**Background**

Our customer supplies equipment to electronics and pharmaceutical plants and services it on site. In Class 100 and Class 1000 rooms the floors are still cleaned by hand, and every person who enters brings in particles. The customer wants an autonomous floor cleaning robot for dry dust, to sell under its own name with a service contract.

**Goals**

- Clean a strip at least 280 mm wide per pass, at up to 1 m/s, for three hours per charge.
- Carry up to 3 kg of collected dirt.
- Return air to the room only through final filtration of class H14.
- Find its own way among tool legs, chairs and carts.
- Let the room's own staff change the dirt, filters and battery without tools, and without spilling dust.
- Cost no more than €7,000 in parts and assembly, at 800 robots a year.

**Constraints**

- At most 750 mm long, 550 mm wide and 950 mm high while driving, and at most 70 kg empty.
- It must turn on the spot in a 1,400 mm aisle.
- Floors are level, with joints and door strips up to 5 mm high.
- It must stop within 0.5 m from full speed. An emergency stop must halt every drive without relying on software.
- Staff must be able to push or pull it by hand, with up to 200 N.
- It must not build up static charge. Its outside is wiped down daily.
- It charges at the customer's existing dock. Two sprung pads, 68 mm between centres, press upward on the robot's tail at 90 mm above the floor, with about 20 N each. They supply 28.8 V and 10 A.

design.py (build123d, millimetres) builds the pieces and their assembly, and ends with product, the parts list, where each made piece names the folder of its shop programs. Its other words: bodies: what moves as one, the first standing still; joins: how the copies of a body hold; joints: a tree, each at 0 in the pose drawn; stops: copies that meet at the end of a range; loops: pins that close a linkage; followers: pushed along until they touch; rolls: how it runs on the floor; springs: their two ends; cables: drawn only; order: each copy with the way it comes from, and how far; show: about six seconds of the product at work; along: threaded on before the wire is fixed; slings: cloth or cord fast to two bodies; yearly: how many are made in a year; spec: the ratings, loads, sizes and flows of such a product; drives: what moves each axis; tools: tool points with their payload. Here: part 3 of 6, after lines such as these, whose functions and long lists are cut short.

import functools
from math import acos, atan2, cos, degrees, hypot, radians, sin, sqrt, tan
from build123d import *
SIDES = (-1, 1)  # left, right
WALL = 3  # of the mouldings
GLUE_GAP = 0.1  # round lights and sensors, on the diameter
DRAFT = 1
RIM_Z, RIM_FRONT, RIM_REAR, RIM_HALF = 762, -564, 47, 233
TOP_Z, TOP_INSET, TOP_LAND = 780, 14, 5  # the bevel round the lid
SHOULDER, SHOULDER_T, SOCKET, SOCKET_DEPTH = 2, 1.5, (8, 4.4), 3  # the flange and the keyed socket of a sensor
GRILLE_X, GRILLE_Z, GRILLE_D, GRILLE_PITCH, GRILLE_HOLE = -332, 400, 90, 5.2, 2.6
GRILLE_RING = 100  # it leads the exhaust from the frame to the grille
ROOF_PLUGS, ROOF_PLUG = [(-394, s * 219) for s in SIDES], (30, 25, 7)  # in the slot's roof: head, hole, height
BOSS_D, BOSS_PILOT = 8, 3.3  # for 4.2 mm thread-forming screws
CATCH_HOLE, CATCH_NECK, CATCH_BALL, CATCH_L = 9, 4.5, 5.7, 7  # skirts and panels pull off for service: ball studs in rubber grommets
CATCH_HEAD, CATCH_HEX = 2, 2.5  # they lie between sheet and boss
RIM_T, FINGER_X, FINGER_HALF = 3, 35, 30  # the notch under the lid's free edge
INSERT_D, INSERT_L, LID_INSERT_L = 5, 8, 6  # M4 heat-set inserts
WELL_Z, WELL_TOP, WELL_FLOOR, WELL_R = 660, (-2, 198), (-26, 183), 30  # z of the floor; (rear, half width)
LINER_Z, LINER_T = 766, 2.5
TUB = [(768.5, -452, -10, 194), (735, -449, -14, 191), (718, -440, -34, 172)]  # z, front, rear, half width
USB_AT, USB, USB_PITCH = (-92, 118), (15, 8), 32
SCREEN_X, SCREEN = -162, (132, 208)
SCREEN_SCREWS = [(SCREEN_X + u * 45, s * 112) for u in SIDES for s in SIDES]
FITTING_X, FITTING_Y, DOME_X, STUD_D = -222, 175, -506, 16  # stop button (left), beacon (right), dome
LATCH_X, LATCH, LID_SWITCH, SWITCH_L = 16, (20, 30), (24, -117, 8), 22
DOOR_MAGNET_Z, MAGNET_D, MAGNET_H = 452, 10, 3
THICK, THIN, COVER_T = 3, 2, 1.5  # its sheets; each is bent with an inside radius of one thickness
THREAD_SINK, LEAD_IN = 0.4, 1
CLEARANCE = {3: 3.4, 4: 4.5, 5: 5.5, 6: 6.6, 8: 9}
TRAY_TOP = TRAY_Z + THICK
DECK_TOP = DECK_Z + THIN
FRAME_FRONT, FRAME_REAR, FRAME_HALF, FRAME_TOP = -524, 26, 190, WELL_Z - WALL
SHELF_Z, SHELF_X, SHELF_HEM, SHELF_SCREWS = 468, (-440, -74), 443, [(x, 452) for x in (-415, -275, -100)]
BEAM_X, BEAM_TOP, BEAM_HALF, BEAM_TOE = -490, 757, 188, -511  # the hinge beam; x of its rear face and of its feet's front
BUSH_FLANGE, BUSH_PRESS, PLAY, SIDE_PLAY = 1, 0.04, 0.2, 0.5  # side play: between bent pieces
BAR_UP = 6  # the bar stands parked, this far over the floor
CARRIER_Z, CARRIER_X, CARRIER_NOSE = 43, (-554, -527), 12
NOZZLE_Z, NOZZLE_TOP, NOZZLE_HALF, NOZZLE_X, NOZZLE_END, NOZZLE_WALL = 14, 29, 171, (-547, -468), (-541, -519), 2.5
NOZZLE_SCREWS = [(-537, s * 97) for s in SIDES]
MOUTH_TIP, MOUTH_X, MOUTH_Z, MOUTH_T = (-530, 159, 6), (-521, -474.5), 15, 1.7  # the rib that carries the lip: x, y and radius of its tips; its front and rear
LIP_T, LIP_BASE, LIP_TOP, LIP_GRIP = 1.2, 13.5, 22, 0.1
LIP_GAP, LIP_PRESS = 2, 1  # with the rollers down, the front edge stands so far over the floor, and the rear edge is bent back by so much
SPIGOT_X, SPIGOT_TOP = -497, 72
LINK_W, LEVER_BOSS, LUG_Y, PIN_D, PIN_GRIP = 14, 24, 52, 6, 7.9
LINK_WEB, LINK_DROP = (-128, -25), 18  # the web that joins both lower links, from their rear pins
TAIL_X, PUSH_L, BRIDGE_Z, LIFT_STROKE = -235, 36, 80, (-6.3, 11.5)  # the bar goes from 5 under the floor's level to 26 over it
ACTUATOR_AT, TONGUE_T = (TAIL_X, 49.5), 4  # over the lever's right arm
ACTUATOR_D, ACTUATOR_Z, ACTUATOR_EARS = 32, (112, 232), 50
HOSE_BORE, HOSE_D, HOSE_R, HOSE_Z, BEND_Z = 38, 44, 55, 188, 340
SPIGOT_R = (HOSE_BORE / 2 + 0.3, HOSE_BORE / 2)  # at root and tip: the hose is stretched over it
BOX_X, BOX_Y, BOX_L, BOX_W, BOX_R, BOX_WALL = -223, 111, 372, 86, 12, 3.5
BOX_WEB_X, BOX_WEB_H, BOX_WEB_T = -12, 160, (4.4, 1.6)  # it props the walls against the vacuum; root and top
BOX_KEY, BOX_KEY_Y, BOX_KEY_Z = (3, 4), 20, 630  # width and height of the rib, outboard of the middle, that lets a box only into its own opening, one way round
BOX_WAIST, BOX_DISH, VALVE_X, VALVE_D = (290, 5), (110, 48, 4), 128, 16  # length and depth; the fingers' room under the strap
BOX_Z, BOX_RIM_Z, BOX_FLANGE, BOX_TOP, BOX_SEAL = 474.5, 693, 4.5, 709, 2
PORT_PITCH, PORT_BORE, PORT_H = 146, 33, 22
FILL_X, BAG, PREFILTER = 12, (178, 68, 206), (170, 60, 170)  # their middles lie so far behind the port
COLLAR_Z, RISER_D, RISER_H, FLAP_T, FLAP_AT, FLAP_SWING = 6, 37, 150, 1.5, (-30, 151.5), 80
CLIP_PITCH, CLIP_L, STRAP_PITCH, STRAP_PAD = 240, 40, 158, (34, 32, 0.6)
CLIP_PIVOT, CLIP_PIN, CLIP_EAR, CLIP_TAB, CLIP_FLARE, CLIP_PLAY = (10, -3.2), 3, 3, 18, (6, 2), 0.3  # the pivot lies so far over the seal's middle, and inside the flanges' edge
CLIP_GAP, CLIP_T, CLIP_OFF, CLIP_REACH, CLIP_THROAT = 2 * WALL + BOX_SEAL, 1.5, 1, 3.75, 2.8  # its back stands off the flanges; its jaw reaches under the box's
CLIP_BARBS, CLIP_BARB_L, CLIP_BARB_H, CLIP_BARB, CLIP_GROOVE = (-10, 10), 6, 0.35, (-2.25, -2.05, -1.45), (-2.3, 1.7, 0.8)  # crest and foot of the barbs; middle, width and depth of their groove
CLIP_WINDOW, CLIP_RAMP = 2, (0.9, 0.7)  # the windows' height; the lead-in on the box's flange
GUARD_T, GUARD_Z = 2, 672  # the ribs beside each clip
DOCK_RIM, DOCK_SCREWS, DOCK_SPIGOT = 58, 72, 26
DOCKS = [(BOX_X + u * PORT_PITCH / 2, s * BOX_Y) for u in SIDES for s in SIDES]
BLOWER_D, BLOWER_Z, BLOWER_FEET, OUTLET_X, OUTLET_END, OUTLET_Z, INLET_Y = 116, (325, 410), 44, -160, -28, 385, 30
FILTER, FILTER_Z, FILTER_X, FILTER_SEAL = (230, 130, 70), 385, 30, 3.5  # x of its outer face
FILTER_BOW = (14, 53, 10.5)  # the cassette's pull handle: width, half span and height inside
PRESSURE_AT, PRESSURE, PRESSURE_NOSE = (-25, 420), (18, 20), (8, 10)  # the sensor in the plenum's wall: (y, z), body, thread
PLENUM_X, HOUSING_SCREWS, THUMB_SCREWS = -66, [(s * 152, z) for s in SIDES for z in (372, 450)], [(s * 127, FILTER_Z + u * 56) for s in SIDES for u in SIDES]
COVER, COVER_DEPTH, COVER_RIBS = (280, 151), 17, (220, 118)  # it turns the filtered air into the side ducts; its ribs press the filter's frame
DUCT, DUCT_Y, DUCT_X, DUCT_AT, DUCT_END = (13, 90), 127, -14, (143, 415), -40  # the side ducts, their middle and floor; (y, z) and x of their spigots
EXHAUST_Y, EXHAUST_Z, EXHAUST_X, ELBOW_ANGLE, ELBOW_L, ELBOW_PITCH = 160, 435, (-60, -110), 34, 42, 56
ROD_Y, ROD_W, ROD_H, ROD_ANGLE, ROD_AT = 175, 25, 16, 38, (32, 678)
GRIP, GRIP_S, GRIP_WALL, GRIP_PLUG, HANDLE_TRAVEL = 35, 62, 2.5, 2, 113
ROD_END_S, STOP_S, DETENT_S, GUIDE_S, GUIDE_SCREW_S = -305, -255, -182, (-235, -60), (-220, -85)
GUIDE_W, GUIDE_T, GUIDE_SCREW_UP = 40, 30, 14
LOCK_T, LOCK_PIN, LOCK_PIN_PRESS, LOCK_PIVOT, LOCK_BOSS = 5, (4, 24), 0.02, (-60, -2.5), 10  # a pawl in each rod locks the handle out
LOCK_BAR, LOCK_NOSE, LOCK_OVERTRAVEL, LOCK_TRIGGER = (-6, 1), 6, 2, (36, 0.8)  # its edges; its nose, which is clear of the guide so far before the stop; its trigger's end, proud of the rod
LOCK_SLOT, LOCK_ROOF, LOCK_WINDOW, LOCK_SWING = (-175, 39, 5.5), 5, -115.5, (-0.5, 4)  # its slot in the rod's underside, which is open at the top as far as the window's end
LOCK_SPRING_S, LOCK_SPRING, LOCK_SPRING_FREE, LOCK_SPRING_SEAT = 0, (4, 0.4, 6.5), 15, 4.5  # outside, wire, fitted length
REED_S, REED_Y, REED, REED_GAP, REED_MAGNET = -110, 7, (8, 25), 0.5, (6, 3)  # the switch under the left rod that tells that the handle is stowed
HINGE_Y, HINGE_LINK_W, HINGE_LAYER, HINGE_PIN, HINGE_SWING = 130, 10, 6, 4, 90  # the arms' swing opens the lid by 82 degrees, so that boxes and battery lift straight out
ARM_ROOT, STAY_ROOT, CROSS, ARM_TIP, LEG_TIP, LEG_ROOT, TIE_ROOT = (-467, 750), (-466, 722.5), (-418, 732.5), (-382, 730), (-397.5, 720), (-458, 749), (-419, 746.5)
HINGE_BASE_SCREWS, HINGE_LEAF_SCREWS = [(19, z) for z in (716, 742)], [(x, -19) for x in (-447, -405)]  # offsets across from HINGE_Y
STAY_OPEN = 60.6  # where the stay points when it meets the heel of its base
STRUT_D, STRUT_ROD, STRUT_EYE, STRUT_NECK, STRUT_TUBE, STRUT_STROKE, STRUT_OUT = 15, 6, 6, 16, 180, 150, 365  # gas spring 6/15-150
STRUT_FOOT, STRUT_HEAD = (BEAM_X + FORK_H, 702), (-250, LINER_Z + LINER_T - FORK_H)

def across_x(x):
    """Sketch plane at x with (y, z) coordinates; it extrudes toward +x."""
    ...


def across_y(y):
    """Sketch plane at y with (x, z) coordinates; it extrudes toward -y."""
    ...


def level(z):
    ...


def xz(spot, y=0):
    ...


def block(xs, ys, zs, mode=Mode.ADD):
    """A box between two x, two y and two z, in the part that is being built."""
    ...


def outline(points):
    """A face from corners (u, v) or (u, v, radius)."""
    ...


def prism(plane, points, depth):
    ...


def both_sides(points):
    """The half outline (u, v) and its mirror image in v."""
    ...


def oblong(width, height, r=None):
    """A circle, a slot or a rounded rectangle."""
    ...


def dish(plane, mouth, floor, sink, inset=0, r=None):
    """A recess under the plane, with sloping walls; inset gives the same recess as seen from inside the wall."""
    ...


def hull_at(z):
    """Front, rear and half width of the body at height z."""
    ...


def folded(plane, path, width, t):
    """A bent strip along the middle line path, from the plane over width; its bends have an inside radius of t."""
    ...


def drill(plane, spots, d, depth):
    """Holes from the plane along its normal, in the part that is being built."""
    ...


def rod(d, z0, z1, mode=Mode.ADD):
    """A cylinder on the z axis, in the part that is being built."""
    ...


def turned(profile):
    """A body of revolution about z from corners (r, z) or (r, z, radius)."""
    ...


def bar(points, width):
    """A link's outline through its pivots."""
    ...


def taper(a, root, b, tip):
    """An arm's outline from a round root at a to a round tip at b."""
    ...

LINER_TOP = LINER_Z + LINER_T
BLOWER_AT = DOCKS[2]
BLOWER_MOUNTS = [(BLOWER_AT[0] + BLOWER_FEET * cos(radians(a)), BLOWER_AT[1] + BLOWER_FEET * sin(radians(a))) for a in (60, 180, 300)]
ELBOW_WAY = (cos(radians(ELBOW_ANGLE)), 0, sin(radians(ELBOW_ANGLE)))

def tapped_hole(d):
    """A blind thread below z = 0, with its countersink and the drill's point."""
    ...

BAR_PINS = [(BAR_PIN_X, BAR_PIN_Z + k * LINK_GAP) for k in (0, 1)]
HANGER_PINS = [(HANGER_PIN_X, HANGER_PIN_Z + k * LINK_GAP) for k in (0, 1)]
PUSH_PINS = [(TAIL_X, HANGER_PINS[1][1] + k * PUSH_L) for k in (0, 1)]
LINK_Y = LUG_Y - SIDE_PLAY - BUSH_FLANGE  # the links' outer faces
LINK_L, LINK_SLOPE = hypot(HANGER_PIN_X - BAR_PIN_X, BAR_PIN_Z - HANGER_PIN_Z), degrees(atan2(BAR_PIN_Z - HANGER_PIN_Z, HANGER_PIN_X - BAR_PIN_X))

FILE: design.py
def make_lower_link():
    """Both lower links as one channel, which takes side knocks on the bar; x runs back to its rear pins."""
    t, y, (front, rear), pins = THICK, LINK_Y - THICK / 2, LINK_WEB, [(-LINK_L, 0), (0, 0)]
    knee = 2 * t - LINK_DROP
    with BuildPart() as link:
        add(folded(across_x(front), [(-y, 0), (-y, t / 2 - LINK_DROP), (y, t / 2 - LINK_DROP), (y, 0)], rear - front, t))
        for s in SIDES:
            with BuildSketch(across_y(s * y + t / 2)):
                add(bar(pins, LINK_W))
                add(outline([(-LINK_L, -LINK_W / 2), (front, knee + 1), (rear, knee + 1), (0, -LINK_W / 2)]))
            extrude(amount=t)
        drill(across_y(LUG_Y), pins, PIN_D + 2, 2 * LUG_Y)  # reamed for the bushes
    return link.part


def make_lift_lever():
    """Both upper links, joined by a bridge; the actuator pushes the right tail down."""
    t, y, low = THICK, LINK_Y - THICK / 2, HANGER_PINS[1][1] - LINK_W / 2
    with BuildPart() as lever:
        add(folded(across_x(TAIL_X - 60), [(-y, low), (-y, BRIDGE_Z - t / 2), (y, BRIDGE_Z - t / 2), (y, low)], 40, t))
        for s in SIDES:
            with BuildSketch(across_y(s * y + t / 2)):
                for end in (BAR_PINS[1], PUSH_PINS[0]):
                    add(taper(HANGER_PINS[1], LEVER_BOSS, end, LINK_W))
            extrude(amount=t)
        drill(across_y(LUG_Y), [BAR_PINS[1], HANGER_PINS[1], PUSH_PINS[0]], PIN_D + 2, 2 * LUG_Y)
    return lever.part


def make_push_link():
    with BuildPart() as link:
        extrude(bar(PUSH_PINS, LINK_W), THICK)
        drill(Plane.XY, PUSH_PINS, PIN_D + 0.1, THICK)
    return link.part


def nozzle_plan(inset):
    (front, rear), (end_front, end_rear), half = NOZZLE_X, NOZZLE_END, NOZZLE_HALF - inset
    with BuildSketch() as plan:
        with BuildLine():
            ThreePointArc((end_front + inset, -half), (front + inset, 0), (end_front + inset, half))
            Line((end_front + inset, half), (end_rear - inset * 0.6, half))
            ThreePointArc((end_rear - inset * 0.6, half), (rear - inset, 0), (end_rear - inset * 0.6, -half))
            Line((end_rear - inset * 0.6, -half), (end_front + inset, -half))
        make_face()
        fillet(plan.vertices(), 7.5 - inset)
    return plan.face()


def nozzle_wall(inset, z0, z1):
    with BuildPart() as part:
        loft([level(z) * nozzle_plan(inset + (z - NOZZLE_Z) * tan(radians(DRAFT))) for z in (z0, z1)], ruled=True)
    return part.part


@functools.cache
def nozzle_skin(inset):
    top = CARRIER_Z - 1 - inset
    with BuildPart() as skin:
        add(nozzle_wall(inset, NOZZLE_Z - bool(inset), NOZZLE_TOP - inset))
        for z, front, half in ((NOZZLE_TOP - inset - 1, NOZZLE_X[0] + 6, 47), (top, NOZZLE_X[0] + 16, 31)):  # the throat
            with BuildSketch(level(z)):
                rear = SPIGOT_X + HOSE_BORE / 2 + 2 + (top - z) / 15
                add(outline(both_sides([(front + inset, half - inset, 9 - inset), (rear - inset, half - inset, 12 - inset)])))
        loft(ruled=True)
        with Locations((SPIGOT_X, 0, top - 1)):  # spigot for the 38 mm hose
            Cone(SPIGOT_R[0] + 0.05 - inset, SPIGOT_R[1] - inset, SPIGOT_TOP - top + 1 + inset, align=(Align.CENTER, Align.CENTER, Align.MIN))
    return skin.part


def mouth_plan(inset):
    """The suction mouth: a crescent with round tips, whose bow leads the dust to the throat."""
    x, y, r = MOUTH_TIP
    arcs = []
    for middle, way in zip(MOUTH_X, (1, -1)):
        bow = ((middle - x) ** 2 + y ** 2 - r ** 2) / (2 * (middle - x + way * r))
        share = (bow + way * inset) / (bow + way * r)
        arcs.append((middle + way * inset, middle - bow + (x - middle + bow) * share, y * share))
    with BuildSketch() as plan:
        with BuildLine():
            for middle, end_x, end_y in arcs:
                ThreePointArc((end_x, -end_y), (middle, 0), (end_x, end_y))
            for s in SIDES:
                ThreePointArc((arcs[0][1], s * arcs[0][2]), (x, s * (y + r - inset)), (arcs[1][1], s * arcs[1][2]))
        make_face()
    return plan.face()


def mouth_band(outer, inner, z0, z1, ease=0):
    """A wall round the mouth between two insets, which at z1 is thicker by ease on each side."""
    with BuildPart() as band:
        loft([level(z0) * mouth_plan(outer), level(z1) * mouth_plan(outer - ease)], ruled=True)
        loft([level(z0) * mouth_plan(inner), level(z1) * mouth_plan(inner + ease)], ruled=True, mode=Mode.SUBTRACT)
    return band.part


def make_nozzle():
    with BuildPart() as rib:
        add(mouth_band(0, MOUTH_T, MOUTH_Z, CARRIER_Z, (CARRIER_Z - MOUTH_Z) * tan(radians(0.75))))
        add(nozzle_skin(NOZZLE_WALL / 2), mode=Mode.INTERSECT)
    with BuildPart() as nozzle:
        add(nozzle_skin(0))
        add(nozzle_skin(NOZZLE_WALL), mode=Mode.SUBTRACT)
        add(rib.part)
        with Locations(*[(x, y, NOZZLE_TOP) for x, y in NOZZLE_SCREWS]):  # posts for M4 inserts
            Cone(5, 4.7, CARRIER_Z - NOZZLE_TOP, align=(Align.CENTER, Align.CENTER, Align.MIN))
            Cone(2.3, 2.46, CARRIER_Z - NOZZLE_TOP, align=(Align.CENTER, Align.CENTER, Align.MIN), mode=Mode.SUBTRACT)
        drill(level(CARRIER_Z), NOZZLE_SCREWS, INSERT_D, -INSERT_L)
    return nozzle.part


def make_lip():
    """A ring whose groove is pushed onto the nozzle's rib, and pulled off when it is worn. Its rear edge wipes the floor; the air comes in under its front edge at 23 m/s."""
    blade, (x, y, r) = (MOUTH_T - LIP_T) / 2, MOUTH_TIP
    front = [(NOZZLE_X[0], y + 2 * r), (x, y + 2 * r), (x, y), (sum(MOUTH_X) / 2, 10)]
    with BuildPart() as lip:
        add(mouth_band(blade + 0.08, blade + LIP_T - 0.08, BAR_UP - LIP_PRESS, LIP_BASE, 0.08))
        add(prism(level(0), both_sides(front), BAR_UP + LIP_GAP), mode=Mode.SUBTRACT)
        add(mouth_band(-LIP_T, MOUTH_T + LIP_T, LIP_BASE, LIP_TOP, -0.08))
        add(mouth_band(LIP_GRIP, MOUTH_T - LIP_GRIP, MOUTH_Z, LIP_TOP, 0.07), mode=Mode.SUBTRACT)
    return lip.part


def make_actuator_body():
    low, high = ACTUATOR_Z
    with BuildPart() as body:
        rod(ACTUATOR_D, low, high)
        chamfer(body.edges().filter_by(GeomType.CIRCLE), 1.5)
        extrude(level(TRAY_TOP) * oblong(ACTUATOR_D + 4, ACTUATOR_EARS + 14, 8), 3)
        drill(level(TRAY_TOP), [(0, s * ACTUATOR_EARS / 2) for s in SIDES], 4.5, 3)
        rod(12.1, low, low + 55, Mode.SUBTRACT)
    return body.part


def make_actuator_rod():
    """The slot in its tongue lets the bar ride up over a threshold."""
    top = PUSH_PINS[1][1]
    slot = [(0, top), (0, top - LIFT_STROKE[1])]
    with BuildPart() as ram:
        rod(12, top + 10, ACTUATOR_Z[0] + 45)
        extrude(across_y(TONGUE_T / 2) * bar([(0, top + 12), slot[1]], 11), TONGUE_T)
        extrude(across_y(TONGUE_T / 2) * bar(slot, PIN_D + 0.04), TONGUE_T, mode=Mode.SUBTRACT)
    return ram.part


# ==== Handle; x runs along the rods from ROD_AT, z up from their middle

HANDLE = Location((ROD_AT[0], 0, ROD_AT[1]), (0, -ROD_ANGLE, 0))
GRIP_HALF = ROD_Y + ROD_W / 2
DETENT_D, DETENT_PILOT, ROD_LEAD_IN = 3, (1, 2), 2
DETENT_SEATS = [DETENT_S - k * HANDLE_TRAVEL for k in (0, 1)]
LOCK_SPRING_Z = LOCK_BAR[1] - 1  # the floor of its notch in the pawl


def make_handle_rod():
    (start, end, width), under = LOCK_SLOT, level(-ROD_H / 2)
    with BuildPart() as part:
        block((ROD_END_S, GRIP_S - GRIP / 2), (-ROD_W / 2, ROD_W / 2), (-ROD_H / 2, ROD_H / 2))
        chamfer(part.faces().sort_by(Axis.X)[0].edges().sort_by(Axis.Z)[0], ROD_LEAD_IN)  # it runs up over the detent's ball
        drill(across_y(ROD_W / 2), [(STOP_S, 0)], 5, ROD_W)  # M5 for the stop screw
        with Locations(*[(s, 0, -ROD_H / 2) for s in DETENT_SEATS]):  # seats for the detent's ball
            r, depth = DETENT_PILOT[0] / 2, DETENT_PILOT[1]
            add(turned([(0, 0), (DETENT_D / 2, 0), (r, DETENT_D / 2 - r), (r, depth), (0, depth + 0.6 * r)]), mode=Mode.SUBTRACT)
        for far, top in ((end, LOCK_ROOF), (LOCK_WINDOW, ROD_H / 2)):  # the pawl's slot and its nose's window
            extrude(under * Pos((start + far) / 2, 0) * oblong(far - start, width), top + ROD_H / 2, mode=Mode.SUBTRACT)
        drill(under, [(LOCK_SPRING_S, 0)], LOCK_SPRING_SEAT, ROD_H / 2 + LOCK_SPRING_Z + LOCK_SPRING[2])
        drill(under, [(REED_S, REED_Y)], REED_MAGNET[0] + GLUE_GAP, REED_MAGNET[1] + PLAY)
        drill(across_y(ROD_W / 2), [LOCK_PIVOT], LOCK_PIN[0] - LOCK_PIN_PRESS, ROD_W)
    return part.part


def make_handle_pawl():
    """Its nose rides under the guide's upper wall and springs up beyond the guide's end when the handle is right out; a finger on its trigger, beside the grip, draws it in."""
    (s, z), (low, high), (end, proud), r, seat = LOCK_PIVOT, LOCK_BAR, LOCK_TRIGGER, LOCK_BOSS / 2, LOCK_SPRING[0] / 2 + 0.5
    tip, top = GUIDE_S[1] - HANDLE_TRAVEL + LOCK_OVERTRAVEL, GUIDE_SLOT[0] / 2
    heel = LOCK_ROOF + (end - s) * tan(radians(LOCK_SWING[0]))
    with BuildPart() as pawl:
        add(prism(across_y(LOCK_T / 2), [
            (tip, low), (s, z - r), (end, -ROD_H / 2 - proud, 2), (end, heel), (end - 6, heel), (end - 9, high),
            (LOCK_SPRING_S + seat, high), (LOCK_SPRING_S + seat, LOCK_SPRING_Z), (LOCK_SPRING_S - seat, LOCK_SPRING_Z), (LOCK_SPRING_S - seat, high),
            (s + 2 * r, high), (s + r, z + r), (s - r, z + r), (s - 2 * r, high), (tip + LOCK_NOSE, high, 1), (tip + LOCK_NOSE, top, 2), (tip, top)], LOCK_T))
        drill(across_y(LOCK_T / 2), [LOCK_PIVOT], LOCK_PIN[0] + 0.1, LOCK_T)
    return pawl.part


def make_pawl_spring():
    outside, wire, fitted = LOCK_SPRING
    with BuildPart() as spring:
        rod(outside, 0, fitted)
        rod(outside - 2 * wire, 0, fitted, Mode.SUBTRACT)
    return spring.part


def make_grip():
    with BuildPart() as grip:
        with BuildSketch(Plane.XZ):
            RectangleRounded(GRIP, GRIP, GRIP_WALL)
            Rectangle(GRIP - 2 * GRIP_WALL, GRIP - 2 * GRIP_WALL, mode=Mode.SUBTRACT)
        extrude(amount=GRIP_HALF, both=True)
    return grip.part


def make_grip_plug():
    """Its ribs are drawn as the tube bends them over."""
    bore = GRIP - 2 * GRIP_WALL
    with BuildPart() as plug:
        extrude(oblong(GRIP, GRIP, GRIP_WALL), GRIP_PLUG)
        chamfer(plug.faces().sort_by(Axis.Z)[-1].edges(), 0.8)
        extrude(oblong(bore - 2.4, bore - 2.4, 1), -13)
        for k in range(1, 5):
            extrude(level(-2.8 * k) * oblong(bore + 0.08, bore + 0.08, 2), 0.9)
        extrude(oblong(bore - 5.6, bore - 5.6, 0.5), -13, mode=Mode.SUBTRACT)
    return plug.part


GUIDE_L, GUIDE_SLOT = GUIDE_S[1] - GUIDE_S[0], (ROD_H + 0.4, ROD_W + 1.2)
GUIDE_MIDDLE = sum(GUIDE_S) / 2
GUIDE_HOLES = [(s - GUIDE_MIDDLE, u * GUIDE_SCREW_UP) for s in GUIDE_SCREW_S for u in SIDES]
PLUNGER_AT = (DETENT_S - GUIDE_MIDDLE, ROD_Y - FRAME_HALF + THIN)
REED_AT = (REED_S - GUIDE_MIDDLE, ROD_Y - REED_Y - FRAME_HALF + THIN)


def make_guide():
    """Its open face lies on z = 0, against the side frame."""
    with BuildPart() as guide:
        Box(GUIDE_L, GUIDE_W, GUIDE_T, align=(Align.CENTER, Align.CENTER, Align.MAX))
        Box(GUIDE_L, GUIDE_SLOT[0], 2 * GUIDE_SLOT[1], mode=Mode.SUBTRACT)
        chamfer(guide.edges().filter_by(Axis.Z).filter_by_position(Axis.Y, -GUIDE_SLOT[0], GUIDE_SLOT[0]), LEAD_IN)
        with Locations(*GUIDE_HOLES):
            add(tapped_hole(4), mode=Mode.SUBTRACT)
        drill(across_y(GUIDE_W / 2), [PLUNGER_AT], 6, GUIDE_W)  # M6 for the ball plunger, in whichever wall lies below
        drill(across_y(0), [REED_AT], REED[0], GUIDE_W / 2)  # M8 x 1 for the handle's switch, in the left guide's lower wall
    return guide.part


def make_plunger_body():
    with BuildPart() as body:
        rod(6, -14, 0)
        chamfer(body.edges().filter_by(GeomType.CIRCLE), 0.5)
        rod(3.6, -8, -0.2, Mode.SUBTRACT)
        rod(3.35, -1, 0, Mode.SUBTRACT)
        block((-3, 3), (-0.5, 0.5), (-14, -12.5), Mode.SUBTRACT)
    return body.part


def make_plunger_ball():
    with BuildPart() as ball:
        with Locations((0, 0, -0.85)):
            Sphere(1.75)
    return ball.part


def make_reed_switch():
    d, length = REED
    with BuildPart() as switch:
        rod(d, -length, 0)
        chamfer(switch.edges().filter_by(GeomType.CIRCLE), 0.5)
    return switch.part


# ==== Air path; the boxes are built about their own middles

def box_plan(z, inset=0):
    grow = 2 * ((z - WELL_Z) * tan(radians(DRAFT)) - inset)
    return level(z) * oblong(BOX_L + grow, BOX_W + grow, BOX_R + grow / 2)


def flange_plan(z):
    return level(z) * oblong(BOX_L + 2 * BOX_FLANGE, BOX_W + 2 * BOX_FLANGE, BOX_R + BOX_FLANGE)


PORTS = [(u * PORT_PITCH / 2, 0) for u in SIDES]
BOX_LID_Z = BOX_RIM_Z + BOX_SEAL
STRAP_Z = BOX_TOP + STRAP_PAD[2]


def clip_places():
    """Each clip's frame: in the middle of the seal at the flanges' edge, y up and z away from the box."""
    return [Plane((u * CLIP_PITCH / 2, s * (BOX_W / 2 + BOX_FLANGE), BOX_RIM_Z + BOX_SEAL / 2), (-s, 0, 0), (0, s, 0)) for s in SIDES for u in SIDES]


def beside_clip(profile, t):
    """A rib at each end of a clip, from corners (up, out) in the clip's frame; it is t thick at the first corner, and thins toward the second."""
    (root, _), (tip, *_) = profile[:2]
    with BuildPart() as ribs:
        with BuildSketch(Plane((0, root, 0), (1, 0, 0), (0, tip - root, 0))):
            with GridLocations(CLIP_L + 2 * CLIP_PLAY + t, 0, 2, 1):
                Rectangle(t, 20)
        extrude(amount=abs(tip - root), taper=0.6)
        add(prism(across_x(-CLIP_L), profile, 2 * CLIP_L), mode=Mode.INTERSECT)
    return ribs.solids()


@functools.cache
def make_red_box():
    under, (ramp_in, ramp_up), (groove, groove_w, groove_depth) = -CLIP_GAP / 2, CLIP_RAMP, CLIP_GROOVE
    with BuildPart() as hollow:
        loft([box_plan(BOX_Z + BOX_WALL, BOX_WALL), box_plan(BOX_RIM_Z, BOX_WALL)], ruled=True)
        add(prism(across_y(BOX_W), [(BOX_WEB_X + u, z) for z, u in both_sides([(BOX_Z, BOX_WEB_T[0] / 2), (BOX_Z + BOX_WEB_H, BOX_WEB_T[1] / 2)])], 2 * BOX_W), mode=Mode.SUBTRACT)
    with BuildPart() as box:
        loft([box_plan(BOX_Z), box_plan(BOX_RIM_Z)], ruled=True)
        extrude(flange_plan(BOX_RIM_Z), -WALL)
        with Locations(*clip_places()):  # guard ribs, and the lead-in and the groove for the clip's barbs
            foot = GUARD_Z - BOX_RIM_Z - BOX_SEAL / 2
            add(beside_clip([(under, 0), (foot, -BOX_FLANGE), (under, -BOX_FLANGE)], GUARD_T))
            add(prism(across_x(-CLIP_L / 2 - CLIP_PLAY), [(under, -ramp_in), (under + ramp_up, 0), (under, 0)], CLIP_L + 2 * CLIP_PLAY), mode=Mode.SUBTRACT)
            with Locations((0, under, groove)):
                Box(CLIP_L - 2 * CLIP_EAR, 2 * groove_depth, groove_w, mode=Mode.SUBTRACT)
        with BuildSketch(level(BOX_RIM_Z - WALL)):  # the key
            with Locations((-BOX_L / 2, BOX_KEY_Y)):
                Rectangle(2 * BOX_KEY[1], BOX_KEY[0])
        extrude(amount=BOX_KEY_Z - BOX_RIM_Z + WALL, taper=0.55)
        add(hollow.part, mode=Mode.SUBTRACT)
        with Locations(*[(x, y, BOX_Z) for x, y in PORTS]):  # collars for the bag and the prefilter
            Cone(PORT_BORE / 2 + 2.5, PORT_BORE / 2 + 2.2, PORT_H, align=(Align.CENTER, Align.CENTER, Align.MIN))
            Cone(PORT_BORE / 2 + 0.3, PORT_BORE / 2, PORT_H, align=(Align.CENTER, Align.CENTER, Align.MIN), mode=Mode.SUBTRACT)
    return box.part


def make_grey_box():
    with BuildPart() as box:
        add(mirror(make_red_box(), Plane.XZ, mode=Mode.PRIVATE))
    return box.part


def box_crown(inset):
    """The raised top of a box's lid, with its waist and the dish under the strap."""
    (waist, step), (length, width, sink), r = BOX_WAIST, BOX_DISH, BOX_R - 3 - inset
    with BuildPart() as crown:
        for z, back in ((BOX_LID_Z, 2.6), (BOX_TOP - inset, 3.6)):
            x, y, end = BOX_L / 2 - back - inset, BOX_W / 2 - back - inset, waist / 2 + inset / 4
            with BuildSketch(level(z)):
                add(outline(both_sides([(-x, y, r), (-end - 2 * step, y), (-end, y - step), (end, y - step), (end + 2 * step, y), (x, y, r)])))
        loft(ruled=True)
        add(dish(level(BOX_TOP), (length, width), (length - sink, width - sink), sink, inset, 4), mode=Mode.SUBTRACT)
    return crown.part


def clip_ears():
    """Two forks on the lid's flange; the clip's pins snap in from above, and pull down into their saddles."""
    (up, out), top = CLIP_PIVOT, CLIP_PIVOT[0] + CLIP_PIN - 0.5
    with BuildPart() as forks:
        add(beside_clip([(CLIP_GAP / 2, 0), (top, -0.2, 1), (top, 2 * out + 0.2, 1), (CLIP_GAP / 2, 2 * out)], CLIP_EAR))
        with BuildSketch(across_x(0)):
            with Locations((up + 0.05, out)):
                Circle(CLIP_PIN / 2 + 0.05)
            add(outline([(v, out + u) for v, u in both_sides([(up, CLIP_THROAT / 2), (top - 1, CLIP_THROAT / 2), (top, CLIP_THROAT / 2 + 0.4)])]))
        extrude(amount=CLIP_L, both=True, mode=Mode.SUBTRACT)
    return forks.solids()


def make_box_lid():
    with BuildPart() as lid:
        extrude(flange_plan(BOX_LID_Z), WALL)
        with Locations(*clip_places()):
            add(clip_ears())
        add(box_crown(0))
        with BuildSketch(level(BOX_TOP)):  # pads under the strap's ends
            with GridLocations(STRAP_PITCH, 0, 2, 1):
                RectangleRounded(*STRAP_PAD[:2], 4)
        extrude(amount=STRAP_PAD[2], taper=10)
        inner = (BOX_L - 2 * BOX_WALL - 0.2, BOX_W - 2 * BOX_WALL - 0.2)
        extrude(level(BOX_LID_Z) * oblong(*inner, BOX_R - BOX_WALL), -5, taper=DRAFT)  # the lip that centres it
        extrude(level(BOX_LID_Z - 5) * oblong(inner[0] - 3.6, inner[1] - 3.6, BOX_R - BOX_WALL - 2.5), 5, taper=DRAFT, mode=Mode.SUBTRACT)
        add(box_crown(WALL), mode=Mode.SUBTRACT)
        with Locations(*[(u * STRAP_PITCH / 2, 0, STRAP_Z) for u in SIDES]):  # blind bosses for the strap's screws
            Cone(BOSS_D / 2 - 0.2, BOSS_D / 2, 14, align=(Align.CENTER, Align.CENTER, Align.MAX))
            Cone(BOSS_PILOT / 2 - 0.08, BOSS_PILOT / 2 + 0.05, 12, align=(Align.CENTER, Align.CENTER, Align.MAX), mode=Mode.SUBTRACT)
        drill(level(BOX_TOP), [(VALVE_X, 0)], VALVE_D, -WALL)
    return lid.part


def make_relief_valve():
    """It lets air in when the nozzle or the bag is blocked; its sprung disc is left out"""
    r = VALVE_D / 2
    with BuildPart() as valve:
        add(turned([(0, -12), (r - 1, -12), (r, -11), (r, 0), (r + 2, 0), (r + 2, 1.5, 1), (r - 2, 1.5), (r - 2, -1), (0, -1)]))
        add(round_barbs(r, WALL))
    return valve.part


def make_box_seal():
    """Cut from 3 mm foam, which the clips squeeze to BOX_SEAL."""
    with BuildPart() as seal:
        with BuildSketch():
            RectangleRounded(BOX_L + 2 * BOX_FLANGE - 2, BOX_W + 2 * BOX_FLANGE - 2, BOX_R + BOX_FLANGE - 1)
            RectangleRounded(BOX_L - 3, BOX_W - 3, BOX_R - 1.5, mode=Mode.SUBTRACT)
        extrude(amount=3)
    return seal.part


def clip_window(x):
    jaw, foot, far = -CLIP_GAP / 2, CLIP_BARB[2], CLIP_OFF + CLIP_T
    return prism(across_x(x - CLIP_BARB_L / 2), [(jaw, foot), (jaw + CLIP_WINDOW, foot), (jaw + CLIP_WINDOW + 0.05, far), (jaw - 0.05, far)], CLIP_BARB_L)


def make_box_clip():
    """A latch that swings on the lid: its jaw wedges under the box's flange, and two low barbs keep it there. A thumb shuts it with about 35 N."""
    (up, out), (flare, splay), t, r = CLIP_PIVOT, CLIP_FLARE, CLIP_T, CLIP_PIN / 2
    jaw, near, far = -CLIP_GAP / 2, CLIP_OFF, CLIP_OFF + CLIP_T
    with BuildPart() as clip:
        add(prism(across_x(-CLIP_L / 2), [
            (up + t / 2, far, 1), (up + t / 2 - 0.1, out), (up - t / 2 + 0.1, out), (up - t / 2, near, 0.5), (jaw + 0.04, near), (jaw, 1 - CLIP_REACH), (jaw - 0.7, -CLIP_REACH), (jaw - t + 0.1, -CLIP_REACH),
            (jaw - t, near, 0.5), (flare - CLIP_TAB, near), (-CLIP_TAB, near + splay), (-CLIP_TAB, far + splay), (flare - CLIP_TAB, far)], CLIP_L))
        for s in SIDES:  # a knuckle and a stub pin at each end
            add(prism(across_x(s * (CLIP_L - CLIP_EAR) / 2 - CLIP_EAR / 2), [(up - r, out), (up - r - 0.1, near + t / 3), (up + r + 0.1, near + t / 3), (up + r, out)], CLIP_EAR))
            with Locations(across_x(s * (CLIP_L + CLIP_PLAY) / 2)), Locations(CLIP_PIVOT):
                Cylinder(r, 2 * CLIP_EAR + CLIP_PLAY)
        for x in CLIP_BARBS:  # each barb lies under a window, so that the mould needs no slide
            lead, crest, foot = CLIP_BARB
            add(prism(across_x(x - CLIP_BARB_L / 2), [(jaw, 1 - CLIP_REACH), (jaw + CLIP_BARB_H, lead), (jaw + CLIP_BARB_H, crest), (jaw, foot)], CLIP_BARB_L))
            add(clip_window(x), mode=Mode.SUBTRACT)
    return clip.part


def make_strap():
    half, end, high = STRAP_PITCH / 2 - 14, STRAP_PITCH / 2 + 8, TUB[-1][0] - STRAP_Z  # the shut lid bears on it
    with BuildPart() as strap:
        side = [(end, 0), (half - 1, 0), (half - 21, high - 2, 40)]
        side += [(-u, *rest) for u, *rest in reversed(side)]
        add(prism(across_y(11), side + [(u + 0.3 * (abs(u) < end) * u / abs(u), z + 2, *r) for u, z, *r in reversed(side)], 22))
        drill(Plane.XY, [(u * STRAP_PITCH / 2, 0) for u in SIDES], 4.5, 2)
    return strap.part


def make_strap_cap():
    with BuildPart() as cap:
        extrude(oblong(22, 26, 3), 3)
        block((-11, 11), (-11.2, 11.2), (0, 2), Mode.SUBTRACT)
        rod(4.5, 0, 3, Mode.SUBTRACT)
    return cap.part


def make_dust_bag():
    length, width, height = BAG
    with BuildPart() as bag:
        for skin, mode in ((0, Mode.ADD), (1.2, Mode.SUBTRACT)):
            extrude(Plane((FILL_X, 0, COLLAR_Z + skin)) * oblong(length - 2 * skin, width - 2 * skin, 14 - skin), height - 2 * skin, mode=mode)
        rod(RISER_D + 6, COLLAR_Z, COLLAR_Z + 2, Mode.SUBTRACT)
    return bag.part


def make_bag_riser():
    """The bag's own inlet: its collar is stretched over the port, and its mouth stands above the dust."""
    r, collar, (x, z) = PORT_BORE / 2, PORT_BORE / 2 + 1.7, FLAP_AT
    with BuildPart() as riser:
        add(turned([(collar, COLLAR_Z), (RISER_D / 2 + 3, COLLAR_Z), (RISER_D / 2 + 3, PORT_H + 2), (RISER_D / 2, PORT_H + 6), (RISER_D / 2, RISER_H), (r, RISER_H), (r, PORT_H), (collar, PORT_H)]))
        block((x - 4, -r - 0.5), (-7, 7), (z - 7, z - 3))
        for s in SIDES:
            block((x - 4, x + 4), (s * 4.2, s * 7), (z - 3, z + 7))
        with Locations(xz(FLAP_AT)), Locations(Rot(0, -FLAP_SWING, 0)):  # the heel that ends the flap's swing
            block((4, 6.5), (-7, 7), (0.02, 2.5))
        drill(across_y(7), [FLAP_AT], 2.6, 14)
    return riser.part


def make_bag_flap():
    """The air lifts it, and it falls shut when the blower stops."""
    with BuildPart() as flap:
        rod(RISER_D + 2, RISER_H, RISER_H + FLAP_T)
        block((FLAP_AT[0], 0), (-4, 4), (RISER_H, RISER_H + FLAP_T))
        with Locations(Plane.XZ), Locations(FLAP_AT):
            Cylinder(2.5, 8)
            Cylinder(1.2, 14)
    return flap.part


def make_prefilter():
    length, width, height = PREFILTER
    with BuildPart() as cartridge:
        extrude(Plane((FILL_X, 0, PORT_H + 1)) * oblong(length, width, 14), height)
        rod(PORT_BORE + 14, COLLAR_Z, PORT_H + 2)
        rod(PORT_BORE + 3.4, COLLAR_Z, PORT_H + 2, Mode.SUBTRACT)  # the rubber collar is stretched over the port
        extrude(Plane((FILL_X, 0, PORT_H + 2)) * oblong(length - 26, PORT_BORE + 6, 12), height - 10, mode=Mode.SUBTRACT)
        with BuildSketch(Plane((FILL_X, 0, PORT_H + 9))):  # pleats
            with GridLocations(12, width, 12, 2):
                RegularPolygon(5, 4)
        extrude(amount=height - 16, mode=Mode.SUBTRACT)
    return cartridge.part


def make_dock():
    rise = BOX_Z - SHELF_Z
    with BuildPart() as dock:
        extrude(oblong(DOCK_SCREWS + 14, DOCK_RIM + 2), WALL)
        add(turned([(0, -DOCK_SPIGOT), (SPIGOT_R[1] - 0.8, -DOCK_SPIGOT), (SPIGOT_R[1], 1.5 - DOCK_SPIGOT), (SPIGOT_R[0], 0), (DOCK_RIM / 2, 0), (DOCK_RIM / 2, WALL), (DOCK_RIM / 2 - 0.1, rise), (DOCK_RIM / 2 - 2.2, rise), (DOCK_RIM / 2 - 2.3, WALL), (0, WALL)]))
        add(turned([(0, -DOCK_SPIGOT), (PORT_BORE / 2 - 0.3, -DOCK_SPIGOT), (PORT_BORE / 2, WALL), (0, WALL)]), mode=Mode.SUBTRACT)
        drill(Plane.XY, [(u * DOCK_SCREWS / 2, 0) for u in SIDES], 4.5, WALL)
    return dock.part


def make_dock_seal():
    """Cut from soft 5 mm foam, and so narrow that the box's weight squeezes it to 3.5, down to the dock's rim."""
    with BuildPart() as seal:
        rod(DOCK_RIM - 6, 0, 5)
        rod(DOCK_RIM - 15, 0, 5, Mode.SUBTRACT)
    return seal.part


def hose(points):
    """A length of 38 mm hose along a line with round corners."""
    with BuildPart() as part:
        with BuildLine() as line:
            FilletPolyline(*points, radius=HOSE_R) if len(points) > 2 else Line(*points)
        with BuildSketch(Plane(points[0], z_dir=Vector(points[1]) - Vector(points[0]))):
            Circle(HOSE_D / 2)
            Circle(HOSE_BORE / 2, mode=Mode.SUBTRACT)
        sweep(path=line.wire())
    return part.part


CUFF_Z = SHELF_Z - THIN - 2


def make_suction_hose():
    x, y = DOCKS[3]
    return hose([(SPIGOT_X, 0, SPIGOT_TOP + 2), (SPIGOT_X, 0, HOSE_Z), (-400, 0, HOSE_Z), (-270, y, HOSE_Z), (x, y, HOSE_Z), (x, y, CUFF_Z)])


def make_hose_cuff():
    """It goes over the nozzle's spigot below z = 0; the suction hose is glued into its socket."""
    bore, r = HOSE_BORE / 2, HOSE_D / 2
    with BuildPart() as cuff:
        add(turned([(bore, -22), (r, -22), (r, -2), (r + 2.5, 0), (r + 2.5, 16), (r + 0.03, 16), (r + 0.03, 2), (bore, 2)]))
    return cuff.part


def make_cross_hose():
    (x, left), (_, right) = DOCKS[:2]
    return hose([(x, left, CUFF_Z), (x, left, BEND_Z), (x, right, BEND_Z), (x, right, CUFF_Z)])


def make_blower_hose():
    return hose([(OUTLET_X, OUTLET_END - 20, OUTLET_Z), (OUTLET_X, INLET_Y, OUTLET_Z), (PLENUM_X - 2, INLET_Y, OUTLET_Z)])


def at_elbow(s, reach):
    """The place so far along an exhaust elbow's spigot."""
    return (GRILLE_X + reach * ELBOW_WAY[0], s * EXHAUST_Y, GRILLE_Z + reach * ELBOW_WAY[2])

def make_exhaust_hose(s):
    y, z = DUCT_AT
    return hose([(DUCT_END + 20, s * y, z), (EXHAUST_X[0], s * y, z), (EXHAUST_X[1], s * EXHAUST_Y, EXHAUST_Z), at_elbow(s, (EXHAUST_Z - GRILLE_Z) / ELBOW_WAY[2]), at_elbow(s, ELBOW_L - 20)])


def make_elbow():
    """Its flange lies on z = 0, against the side frame."""
    rise = FRAME_HALF - THIN - EXHAUST_Y
    with BuildPart() as elbow:
        with BuildLine() as line:
            FilletPolyline((0, 0, 0), (0, 0, rise), (ELBOW_L, 0, rise), radius=HOSE_BORE / 2 + 1)
        with BuildSketch():
            Circle(HOSE_BORE / 2)
            Circle(PORT_BORE / 2, mode=Mode.SUBTRACT)
        sweep(path=line.wire())
        extrude(oblong(HOSE_D, ELBOW_PITCH + 14), WALL)
        rod(PORT_BORE, 0, WALL, Mode.SUBTRACT)
        drill(Plane.XY, [(0, u * ELBOW_PITCH / 2) for u in SIDES], CLEARANCE[4], WALL)
    return elbow.part


def make_grille_seal():
    """Cut from 5 mm foam, which the edge of the panel's ring squeezes to 3.5."""
    with BuildPart() as seal:
        rod(GRILLE_RING + 7, 0, 5)
        rod(GRILLE_RING - 7, 0, 5, Mode.SUBTRACT)
    return seal.part


SLEEVE_L = 50


def make_sleeve():
    return hose([(0, 0, 0), (0, 0, SLEEVE_L)])


def make_hose_clamp():
    r, t, half = HOSE_D / 2, 0.8, 6
    with BuildPart() as clamp:
        rod(2 * (r + t), -half, half)
        with PolarLocations(0, 2, -15, 60):  # the ears that pliers pinch to open it
            block((r, r + 8), (-t / 2, t / 2), (-half / 2, half / 2))
        rod(2 * r, -half, half, Mode.SUBTRACT)
    return clamp.part


def make_blower_housing():
    (low, high), x, end = BLOWER_Z, OUTLET_X - BLOWER_AT[0], OUTLET_END - BLOWER_AT[1]
    with BuildPart() as housing:
        add(turned([(0, low), (BLOWER_FEET + 9, low, 3), (BLOWER_FEET + 9, low + 32), (BLOWER_D / 2, low + 34), (BLOWER_D / 2, high, 5), (HOSE_BORE / 2, high), (HOSE_BORE / 2, high + 26), (0, high + 26)]))
        with Locations(across_y(end / 2)), Locations((x, OUTLET_Z)):
            Cylinder(HOSE_BORE / 2, end)
        add(turned([(0, OUTLET_Z - 17), (BLOWER_D / 2 - 3, OUTLET_Z - 17), (BLOWER_D / 2 - 3, high - 3, 3), (PORT_BORE / 2, high - 3), (PORT_BORE / 2, high + 26), (0, high + 26)]), mode=Mode.SUBTRACT)
        drill(across_y(end), [(x, OUTLET_Z)], PORT_BORE - 1, end)
        rod(44.6, low + 8, OUTLET_Z, Mode.SUBTRACT)  # the stator's bore
        rod(8.05, low + 2, low + 8, Mode.SUBTRACT)
        drill(level(low), [(u - BLOWER_AT[0], v - BLOWER_AT[1]) for u, v in BLOWER_MOUNTS], 4, 12)
    return housing.part


def make_blower_rotor():
    with BuildPart() as rotor:
        rod(8, BLOWER_Z[0] + 2.1, OUTLET_Z - 10)
        rod(44, BLOWER_Z[0] + 8.5, OUTLET_Z - 16)
        rod(92, OUTLET_Z - 12, OUTLET_Z - 10)
        with BuildSketch(level(OUTLET_Z - 10)):
            with PolarLocations(31, 9):
                Rectangle(32, 1.5, rotation=35)
        extrude(amount=22)
    return rotor.part


def make_blower_mount():
    with BuildPart() as mount:
        rod(15, 0, BLOWER_Z[0] - DECK_TOP)
        rod(4, 0, BLOWER_Z[0] - DECK_TOP + 10)
        rod(4, 0, 7, Mode.SUBTRACT)
    return mount.part


FILTER_SEAT = FILTER_X - FILTER[2] - FILTER_SEAL
DOOR_MAGNET_X = hull_at(DOOR_MAGNET_Z)[1] - WALL - MAGNET_H - 0.5
INLET_END = PLENUM_X - 22


@functools.cache
def housing_skin(inset):
    def plan(x, grow, size=FILTER, y=0):
        grow += WALL - inset + (x - FILTER_SEAT) * tan(radians(0.7))
        return Plane((x, y, FILTER_Z), (0, 1, 0), (1, 0, 0)) * oblong(size[0] + 2 * grow, size[1] + 2 * grow, 5 - inset)
    with BuildPart() as skin:
        loft([plan(FILTER_SEAT - WALL + inset, 0.5), plan(FRAME_REAR + WALL + inset, 0.5)], ruled=True)
        loft([plan(PLENUM_X + inset, -11), plan(FILTER_SEAT + 1, -11)], ruled=True)
        for s in SIDES:  # the ducts that bring the filtered air forward again
            loft([plan(x, 0, DUCT, s * DUCT_Y) for x in (DUCT_X - WALL + inset, FRAME_REAR + WALL + inset)], ruled=True)
        with Locations(across_x(INLET_END - inset)), Locations((INLET_Y, OUTLET_Z)):
            Cone(SPIGOT_R[1] - inset, SPIGOT_R[0] - inset, 26 + inset, align=(Align.CENTER, Align.CENTER, Align.MIN))
    return skin.part


def duct_spigots(tip, root):
    with BuildPart() as spigots:
        with Locations(across_x(DUCT_END)), Locations((0, DUCT_AT[1])), PolarLocations(DUCT_AT[0], 2):
            Cone(tip, root, FRAME_REAR - DUCT_END, align=(Align.CENTER, Align.CENTER, Align.MIN))
    return spigots.solids()


def duct_bores():
    return duct_spigots(PORT_BORE / 2 + 0.3, PORT_BORE / 2 - 0.35)


def make_filter_housing():
    y, (low, high) = COVER[0] / 2 + 2, (FILTER_Z + u * (COVER[1] / 2 + 2.5) for u in SIDES)
    with BuildPart() as housing:
        add(housing_skin(0))
        with BuildSketch(across_x(FRAME_REAR)):
            add(outline([(y, z, *r) for z, y, *r in both_sides([(low, y, 6), (360, y), (364, 164, 4), (458, 164, 4), (high, y)])]))
        extrude(amount=WALL)
        add(duct_spigots(SPIGOT_R[1], SPIGOT_R[1] + 0.65))
        with Locations(across_x(FILTER_X)), Locations(*THUMB_SCREWS):
            Cone(4.5, 4.7, 10, align=(Align.CENTER, Align.CENTER, Align.MAX))
        add([*housing_skin(WALL).solids(), *duct_bores()], mode=Mode.SUBTRACT)
        drill(across_x(FILTER_X), THUMB_SCREWS, INSERT_D, -10)
        drill(across_x(FRAME_REAR), HOUSING_SCREWS, 4.5, WALL)
        drill(across_x(PLENUM_X), [PRESSURE_AT], PRESSURE_NOSE[0] + 0.3, WALL)
    return housing.part


def make_pressure_sensor():
    """It reads the drop across the H14 cassette: too low with a full bag, a blocked hose or no cassette, too high with a spent one."""
    (d, length), (nose, reach) = PRESSURE, PRESSURE_NOSE
    with BuildPart() as sensor:
        add(turned([(0, reach), (nose / 2 - 0.6, reach), (nose / 2, reach - 0.6), (nose / 2, 0), (d / 2, 0), (d / 2, -length, 1), (0, -length)]))
        rod(3, 0, reach, Mode.SUBTRACT)
        keyed_socket(level(-length).reverse())
    return sensor.part


def make_filter():
    width, height, depth = FILTER
    with BuildPart() as cassette:
        extrude(oblong(width, height, 2), -depth)
        for z in (0, 4 - depth):
            extrude(level(z) * oblong(width - 24, height - 24, 1), -4, mode=Mode.SUBTRACT)
        with BuildSketch(across_y(height / 2 - 12)):  # pleats
            with Locations((0, -4), (0, 4 - depth)), GridLocations(12, 0, 17, 1):
                Ellipse(3, 24)
        extrude(amount=height - 24, mode=Mode.SUBTRACT)
        wide, half, high = FILTER_BOW  # the handle that it is pulled out by lies in the cover's hollow
        add(prism(across_x(-wide / 2), [(y, z, *r) for z, y, *r in both_sides([(high + 2, half + 3.5, 3), (0, half + 3.5), (0, half), (high, half, 1)])], wide))
    return cassette.part


def make_filter_seal():
    """Cut from 5 mm foam, which the thumb screws squeeze to FILTER_SEAL."""
    with BuildPart() as seal:
        with BuildSketch():
            RectangleRounded(FILTER[0] - 2, FILTER[1] - 2, 3)
            RectangleRounded(FILTER[0] - 19, FILTER[1] - 19, 3, mode=Mode.SUBTRACT)
        extrude(amount=5)
    return seal.part


COVER_RIM = FRAME_REAR + WALL + FILTER_SEAL - FILTER_X
COVER_SCREWS = [(y, z - FILTER_Z) for y, z in THUMB_SCREWS]


def make_filter_cover():
    """Its sleeves and ribs stand on z = 0, the filter's outer face."""
    roof, post = COVER_DEPTH - WALL, DOOR_MAGNET_X - FILTER_X
    with BuildPart() as cover:
        extrude(level(COVER_RIM) * oblong(*COVER, 2 * WALL), COVER_DEPTH - COVER_RIM, taper=DRAFT)
        extrude(level(COVER_RIM) * oblong(COVER[0] - 2 * WALL, COVER[1] - 2 * WALL, WALL), roof - COVER_RIM, taper=DRAFT, mode=Mode.SUBTRACT)
        for u in SIDES:
            extrude(level(roof) * Pos(0, u * COVER_RIBS[1] / 2) * oblong(COVER_RIBS[0], 2), -roof, taper=0.6)
        with Locations(*COVER_SCREWS):
            Cone(4.5, 4.7, roof, align=(Align.CENTER, Align.CENTER, Align.MIN))
            Cone(2.45, 2.25, COVER_DEPTH, align=(Align.CENTER, Align.CENTER, Align.MIN), mode=Mode.SUBTRACT)
        with Locations((0, DOOR_MAGNET_Z - FILTER_Z, COVER_DEPTH)):  # cup for the door's magnet
            Cone(7.2, 7, post - COVER_DEPTH, align=(Align.CENTER, Align.CENTER, Align.MIN))
        drill(level(post), [(0, DOOR_MAGNET_Z - FILTER_Z)], MAGNET_D + 0.1, -MAGNET_H)
    return cover.part


def make_cover_seal():
    """Cut from 5 mm foam, which the cover's rim squeezes to FILTER_SEAL."""
    with BuildPart() as seal:
        with BuildSketch():
            RectangleRounded(COVER[0] + 3, COVER[1] + 3, 7.5)
            RectangleRounded(COVER[0] - 10, COVER[1] - 10, 2, mode=Mode.SUBTRACT)
        extrude(amount=5)
    return seal.part


# ==== Lid hinges and gas spring; a hinge is built about y = 0, in four layers

def hinge_link(pivots, layer, holes=(), pins=()):
    """A link in layer -1 or 1; pins: (place, the way in which it stands out)."""
    near = PLAY / 2 if layer > 0 else -PLAY / 2 - HINGE_LAYER
    with BuildPart() as link:
        extrude(across_y(near + HINGE_LAYER) * bar(pivots, HINGE_LINK_W), HINGE_LAYER)
        for spot in holes:
            drill(across_y(near + HINGE_LAYER), [spot], HINGE_PIN + 0.1, HINGE_LAYER)
        for spot, way in pins:
            reach = HINGE_LAYER + PLAY
            with Locations(Plane((spot[0], near + HINGE_LAYER * (way > 0), spot[1]), z_dir=(0, way, 0))):
                add(turned([(0, 0), (HINGE_PIN / 2, 0), (HINGE_PIN / 2, reach + 0.1), (3.2, reach + 0.1), (2.2, reach + 1.1), (0, reach + 1.1)]))  # riveted over
    return link.part


def make_hinge_arm():
    return hinge_link([ARM_ROOT, CROSS, ARM_TIP], 1, [ARM_TIP], [(ARM_ROOT, 1), (CROSS, -1)])


def make_hinge_stay():
    return hinge_link([STAY_ROOT, LEG_TIP], 1, [], [(STAY_ROOT, 1), (LEG_TIP, -1)])


def make_hinge_leg():
    return hinge_link([LEG_ROOT, CROSS, LEG_TIP], -1, [CROSS, LEG_TIP], [(LEG_ROOT, -1)])


def make_hinge_tie():
    return hinge_link([TIE_ROOT, ARM_TIP], -1, [], [(TIE_ROOT, -1), (ARM_TIP, 1)])


HINGE_CHEEK = HINGE_LAYER + 1.5 * PLAY


def make_hinge_base():
    with BuildPart() as base:
        add(prism(across_y(HINGE_CHEEK + HINGE_LAYER), [(BEAM_X, 708), (STAY_ROOT[0] + 7, STAY_ROOT[1] - 9, 6), (ARM_ROOT[0] + 6, ARM_ROOT[1] + 6, 5), (BEAM_X, ARM_ROOT[1] + 3)], HINGE_LAYER))
        block((BEAM_X, BEAM_X + 6), (HINGE_CHEEK, 26), (708, 750))
        with Locations(xz(STAY_ROOT)), Locations(Rot(0, -STAY_OPEN, 0)):  # the heel that ends the opening
            block((2, 15), (PLAY / 2, HINGE_CHEEK), (HINGE_LINK_W / 2 + 0.02, HINGE_LINK_W / 2 + 7))
        drill(across_y(20), [ARM_ROOT, STAY_ROOT], HINGE_PIN + 0.1, 20)
        drill(across_x(BEAM_X), HINGE_BASE_SCREWS, 4, 6)
    return base.part


def make_hinge_leaf():
    with BuildPart() as leaf:
        add(prism(across_y(-HINGE_CHEEK), [(LEG_ROOT[0] + 2, LINER_TOP), (LEG_ROOT[0] - 7, LEG_ROOT[1] - 5, 5), (TIE_ROOT[0] + 4, TIE_ROOT[1] - 6, 6), (-396, LINER_TOP - 3), (-396, LINER_TOP)], HINGE_LAYER))
        block((LEG_ROOT[0] + 3, -396), (-26, -HINGE_CHEEK), (LINER_TOP - 3, LINER_TOP))
        drill(across_y(0), [LEG_ROOT, TIE_ROOT], HINGE_PIN + 0.1, 20)
        drill(level(LINER_TOP), HINGE_LEAF_SCREWS, 4.5, -3)
    return leaf.part


STRUT_L = hypot(STRUT_HEAD[0] - STRUT_FOOT[0], STRUT_HEAD[1] - STRUT_FOOT[1])
STRUT_WAY = ((STRUT_HEAD[0] - STRUT_FOOT[0]) / STRUT_L, 0, (STRUT_HEAD[1] - STRUT_FOOT[1]) / STRUT_L)
STRUT = Plane((STRUT_FOOT[0], 0, STRUT_FOOT[1]), (0, 1, 0), STRUT_WAY)


def strut_eye(z, way):
    with BuildPart() as eye:
        extrude(across_x(-STRUT_EYE / 2) * bar([(0, z), (0, z + way * (STRUT_NECK - 3))], 12), STRUT_EYE)
        drill(across_x(-STRUT_EYE / 2), [(0, z)], PIN_D + 0.1, STRUT_EYE)
    return eye.part


def make_strut_tube():
    low, high = STRUT_L - STRUT_NECK - STRUT_TUBE, STRUT_L - STRUT_NECK
    with BuildPart() as tube:
        rod(STRUT_D, low, high)
        fillet(tube.edges().filter_by(GeomType.CIRCLE), 2)
        add(strut_eye(STRUT_L, -1))
        rod(STRUT_ROD + 0.1, low, high - 6, Mode.SUBTRACT)
    return tube.part


def make_strut_rod():
    with BuildPart() as ram:
        rod(STRUT_ROD - 0.02, STRUT_NECK - 6, STRUT_OUT - STRUT_STROKE - STRUT_NECK - 8)
        add(strut_eye(0, 1))
    return ram.part


# ==== Bought fittings; z points out of the wall that holds them

PAWL_AT, PAWL_STROKE = (2.4, -12.8), 2.4


def snap_barbs(length, wall):
    """The two sprung barbs of a snap-in fitting, which catch behind the wall."""
    return [prism(across_y(3), [(u * length / 2, -wall - 0.05), (u * (length / 2 + 0.5), -wall - 0.05), (u * length / 2, -wall - 6)], 6) for u in SIDES]


def round_barbs(r, wall):
    """The same on a round fitting."""
    with BuildPart() as barbs:
        add(turned([(r - 1, -wall - 0.05), (r + 0.5, -wall - 0.05), (r - 0.2, -wall - 5), (r - 1, -wall - 5)]))
        Box(4 * r, 6, 4 * r, mode=Mode.INTERSECT)
    return barbs.solids()


def keyed_socket(plane, spot=(0, 0)):
    """A socket under the plane, with one corner filled in, in the part that is being built."""
    u, v = SOCKET[0] / 2, SOCKET[1] / 2
    with Locations(plane), Locations(spot):
        add(prism(level(-SOCKET_DEPTH), [(-u, -v), (u, -v), (u, v - 1), (u - 1, v), (-u, v)], SOCKET_DEPTH), mode=Mode.SUBTRACT)


def make_ball_stud():
    """It cuts its thread in a boss under z = 0."""
    neck, ball, end = CATCH_NECK / 2, CATCH_BALL / 2, CATCH_HEX + CATCH_L
    with BuildPart() as part:
        add(turned([(0, -10), (0.4, -10), (2.1, -6.6), (2.1, 0), (neck, 0), (neck, end), (ball, end + 0.7), (ball, end + 2), (1.2, end + 4.5), (0, end + 4.5)]))
        with BuildSketch():
            RegularPolygon(4, 6, major_radius=False)
        extrude(amount=CATCH_HEX)
    return part.part


def make_catch(t):
    r, bore, end = CATCH_HOLE / 2, CATCH_NECK / 2, CATCH_HEAD - CATCH_L
    with BuildPart() as catch:
        add(turned([(bore, CATCH_HEAD - 1), (bore + 1, CATCH_HEAD), (r + 2, CATCH_HEAD, 0.8), (r + 2, 0), (r, 0), (r, -t), (r + 0.8, -t), (r - 0.5, end), (bore, end)]))
    return catch.part


def make_roof_plug():
    head, hole, height = ROOF_PLUG
    with BuildPart() as plug:
        add(turned([(0, height), (head / 4, height, 12), (head / 2, 1), (head / 2, 0), (hole / 2, 0), (hole / 2, -8), (hole / 2 - 1.2, -8), (hole / 2 - 1.2, 1), (head / 4, height - 1.8), (0, height - 1.5)]))
        add(round_barbs(hole / 2, THIN))
    return plug.part


def make_usb_socket():
    """The service port, which the open lid lays free. It lies behind the liner's wall, above z = 0."""
    with BuildPart() as socket:
        extrude(oblong(USB_PITCH + 8, 11, 4), 8)
        extrude(oblong(USB[0] + 3, 11, 2), 22)
        extrude(oblong(USB[0] - 0.4, USB[1] - 0.4, 1), -LINER_T)
        block((-6.25, 6.25), (-2.55, 2.55), (-LINER_T, 6), Mode.SUBTRACT)  # USB type A
        drill(Plane.XY, [(u * USB_PITCH / 2, 0) for u in SIDES], 3, 8)
    return socket.part


def make_latch():
    with BuildPart() as latch:
        extrude(oblong(LATCH[0] + 4, LATCH[1] + 4, 2), 1.5)
        Box(*LATCH, 24, align=(Align.CENTER, Align.CENTER, Align.MAX))
        add(snap_barbs(LATCH[0], RIM_T))
        block((-5, 5), (-10, 10), (-20, 2), Mode.SUBTRACT)
        block((0, PAWL_AT[0] + 4 + PAWL_STROKE), (-3.05, 3.05), (PAWL_AT[1] - 2.55, PAWL_AT[1] + 2.55), Mode.SUBTRACT)
    return latch.part


def make_latch_pawl():
    """Its spring pushes the round nose over the striker's wire."""
    with BuildPart() as pawl:
        with BuildSketch(across_y(3)):
            with Locations(PAWL_AT):
                Circle(2.5)
                Rectangle(4, 5, align=(Align.MIN, Align.CENTER))
        extrude(amount=6)
    return pawl.part


STRIKER_SCREWS = [(LATCH_X, s * 24) for s in SIDES]


def make_striker():
    with BuildPart() as striker:
        extrude(oblong(12, 60, 3), -1.5)
        drill(Plane.XY, [(0, y) for _, y in STRIKER_SCREWS], 3.4, -1.5)
        with BuildLine() as loop:
            FilletPolyline((0, -7, -1), (0, -7, -20), (0, 7, -20), (0, 7, -1), radius=4)
        with BuildSketch(Plane((0, -7, -1))):
            Circle(1.5)
        sweep(path=loop.wire())
    return striker.part


def make_plunger_switch(reach):
    """reach: how far its plunger stands over the wall when it is pressed."""
    with BuildPart() as switch:
        r = LID_SWITCH[2] / 2
        add(turned([(0, -SWITCH_L), (r - 0.8, -SWITCH_L), (r - 0.8, -12), (r, -12), (r, 0), (5.5, 0), (5.5, 1), (2.5, 1), (2.5, reach, 1), (0, reach)]))
    return switch.part


def make_buffer():
    with BuildPart() as buffer:
        Cone(4.2, 5, LINER_Z - RIM_Z, align=(Align.CENTER, Align.CENTER, Align.MAX))
    return buffer.part


def make_screen():
    with BuildPart() as screen:
        extrude(oblong(*SCREEN, 2), -WALL - 1)
        extrude(level(-WALL - 1) * oblong(SCREEN[0], SCREEN[1] + 4, 2), LINER_TOP - TOP_Z + WALL + 1)
        extrude(level(LINER_TOP - TOP_Z) * oblong(SCREEN[0], 2 * SCREEN_SCREWS[-1][1] + 10, 3), -1.5)
        extrude(level(LINER_TOP - TOP_Z - 1.5) * oblong(80, 120, 3), -10)  # its driver
        drill(level(LINER_TOP - TOP_Z), [(x - SCREEN_X, y) for x, y in SCREEN_SCREWS], 3.4, -1.5)
    return screen.part


def make_stop_body():
    with BuildPart() as body:
        add(turned([(0, -28), (STUD_D / 2 - 0.5, -28), (STUD_D / 2 - 0.5, -12), (STUD_D / 2, -12), (STUD_D / 2, 0), (27, 0), (27, 0.8), (13, 0.8), (12, 5), (5.05, 5), (5.05, -8), (0, -8)]))
    return body.part


def make_stop_head():
    with BuildPart() as head:
        add(turned([(0, -3), (5, -3), (5, 9), (14, 9), (15.5, 12), (15.5, 21, 2), (0, 22)]))
        with Locations((0, 0, 15)), PolarLocations(16.2, 12):
            Cylinder(1.5, 14, mode=Mode.SUBTRACT)
    return head.part
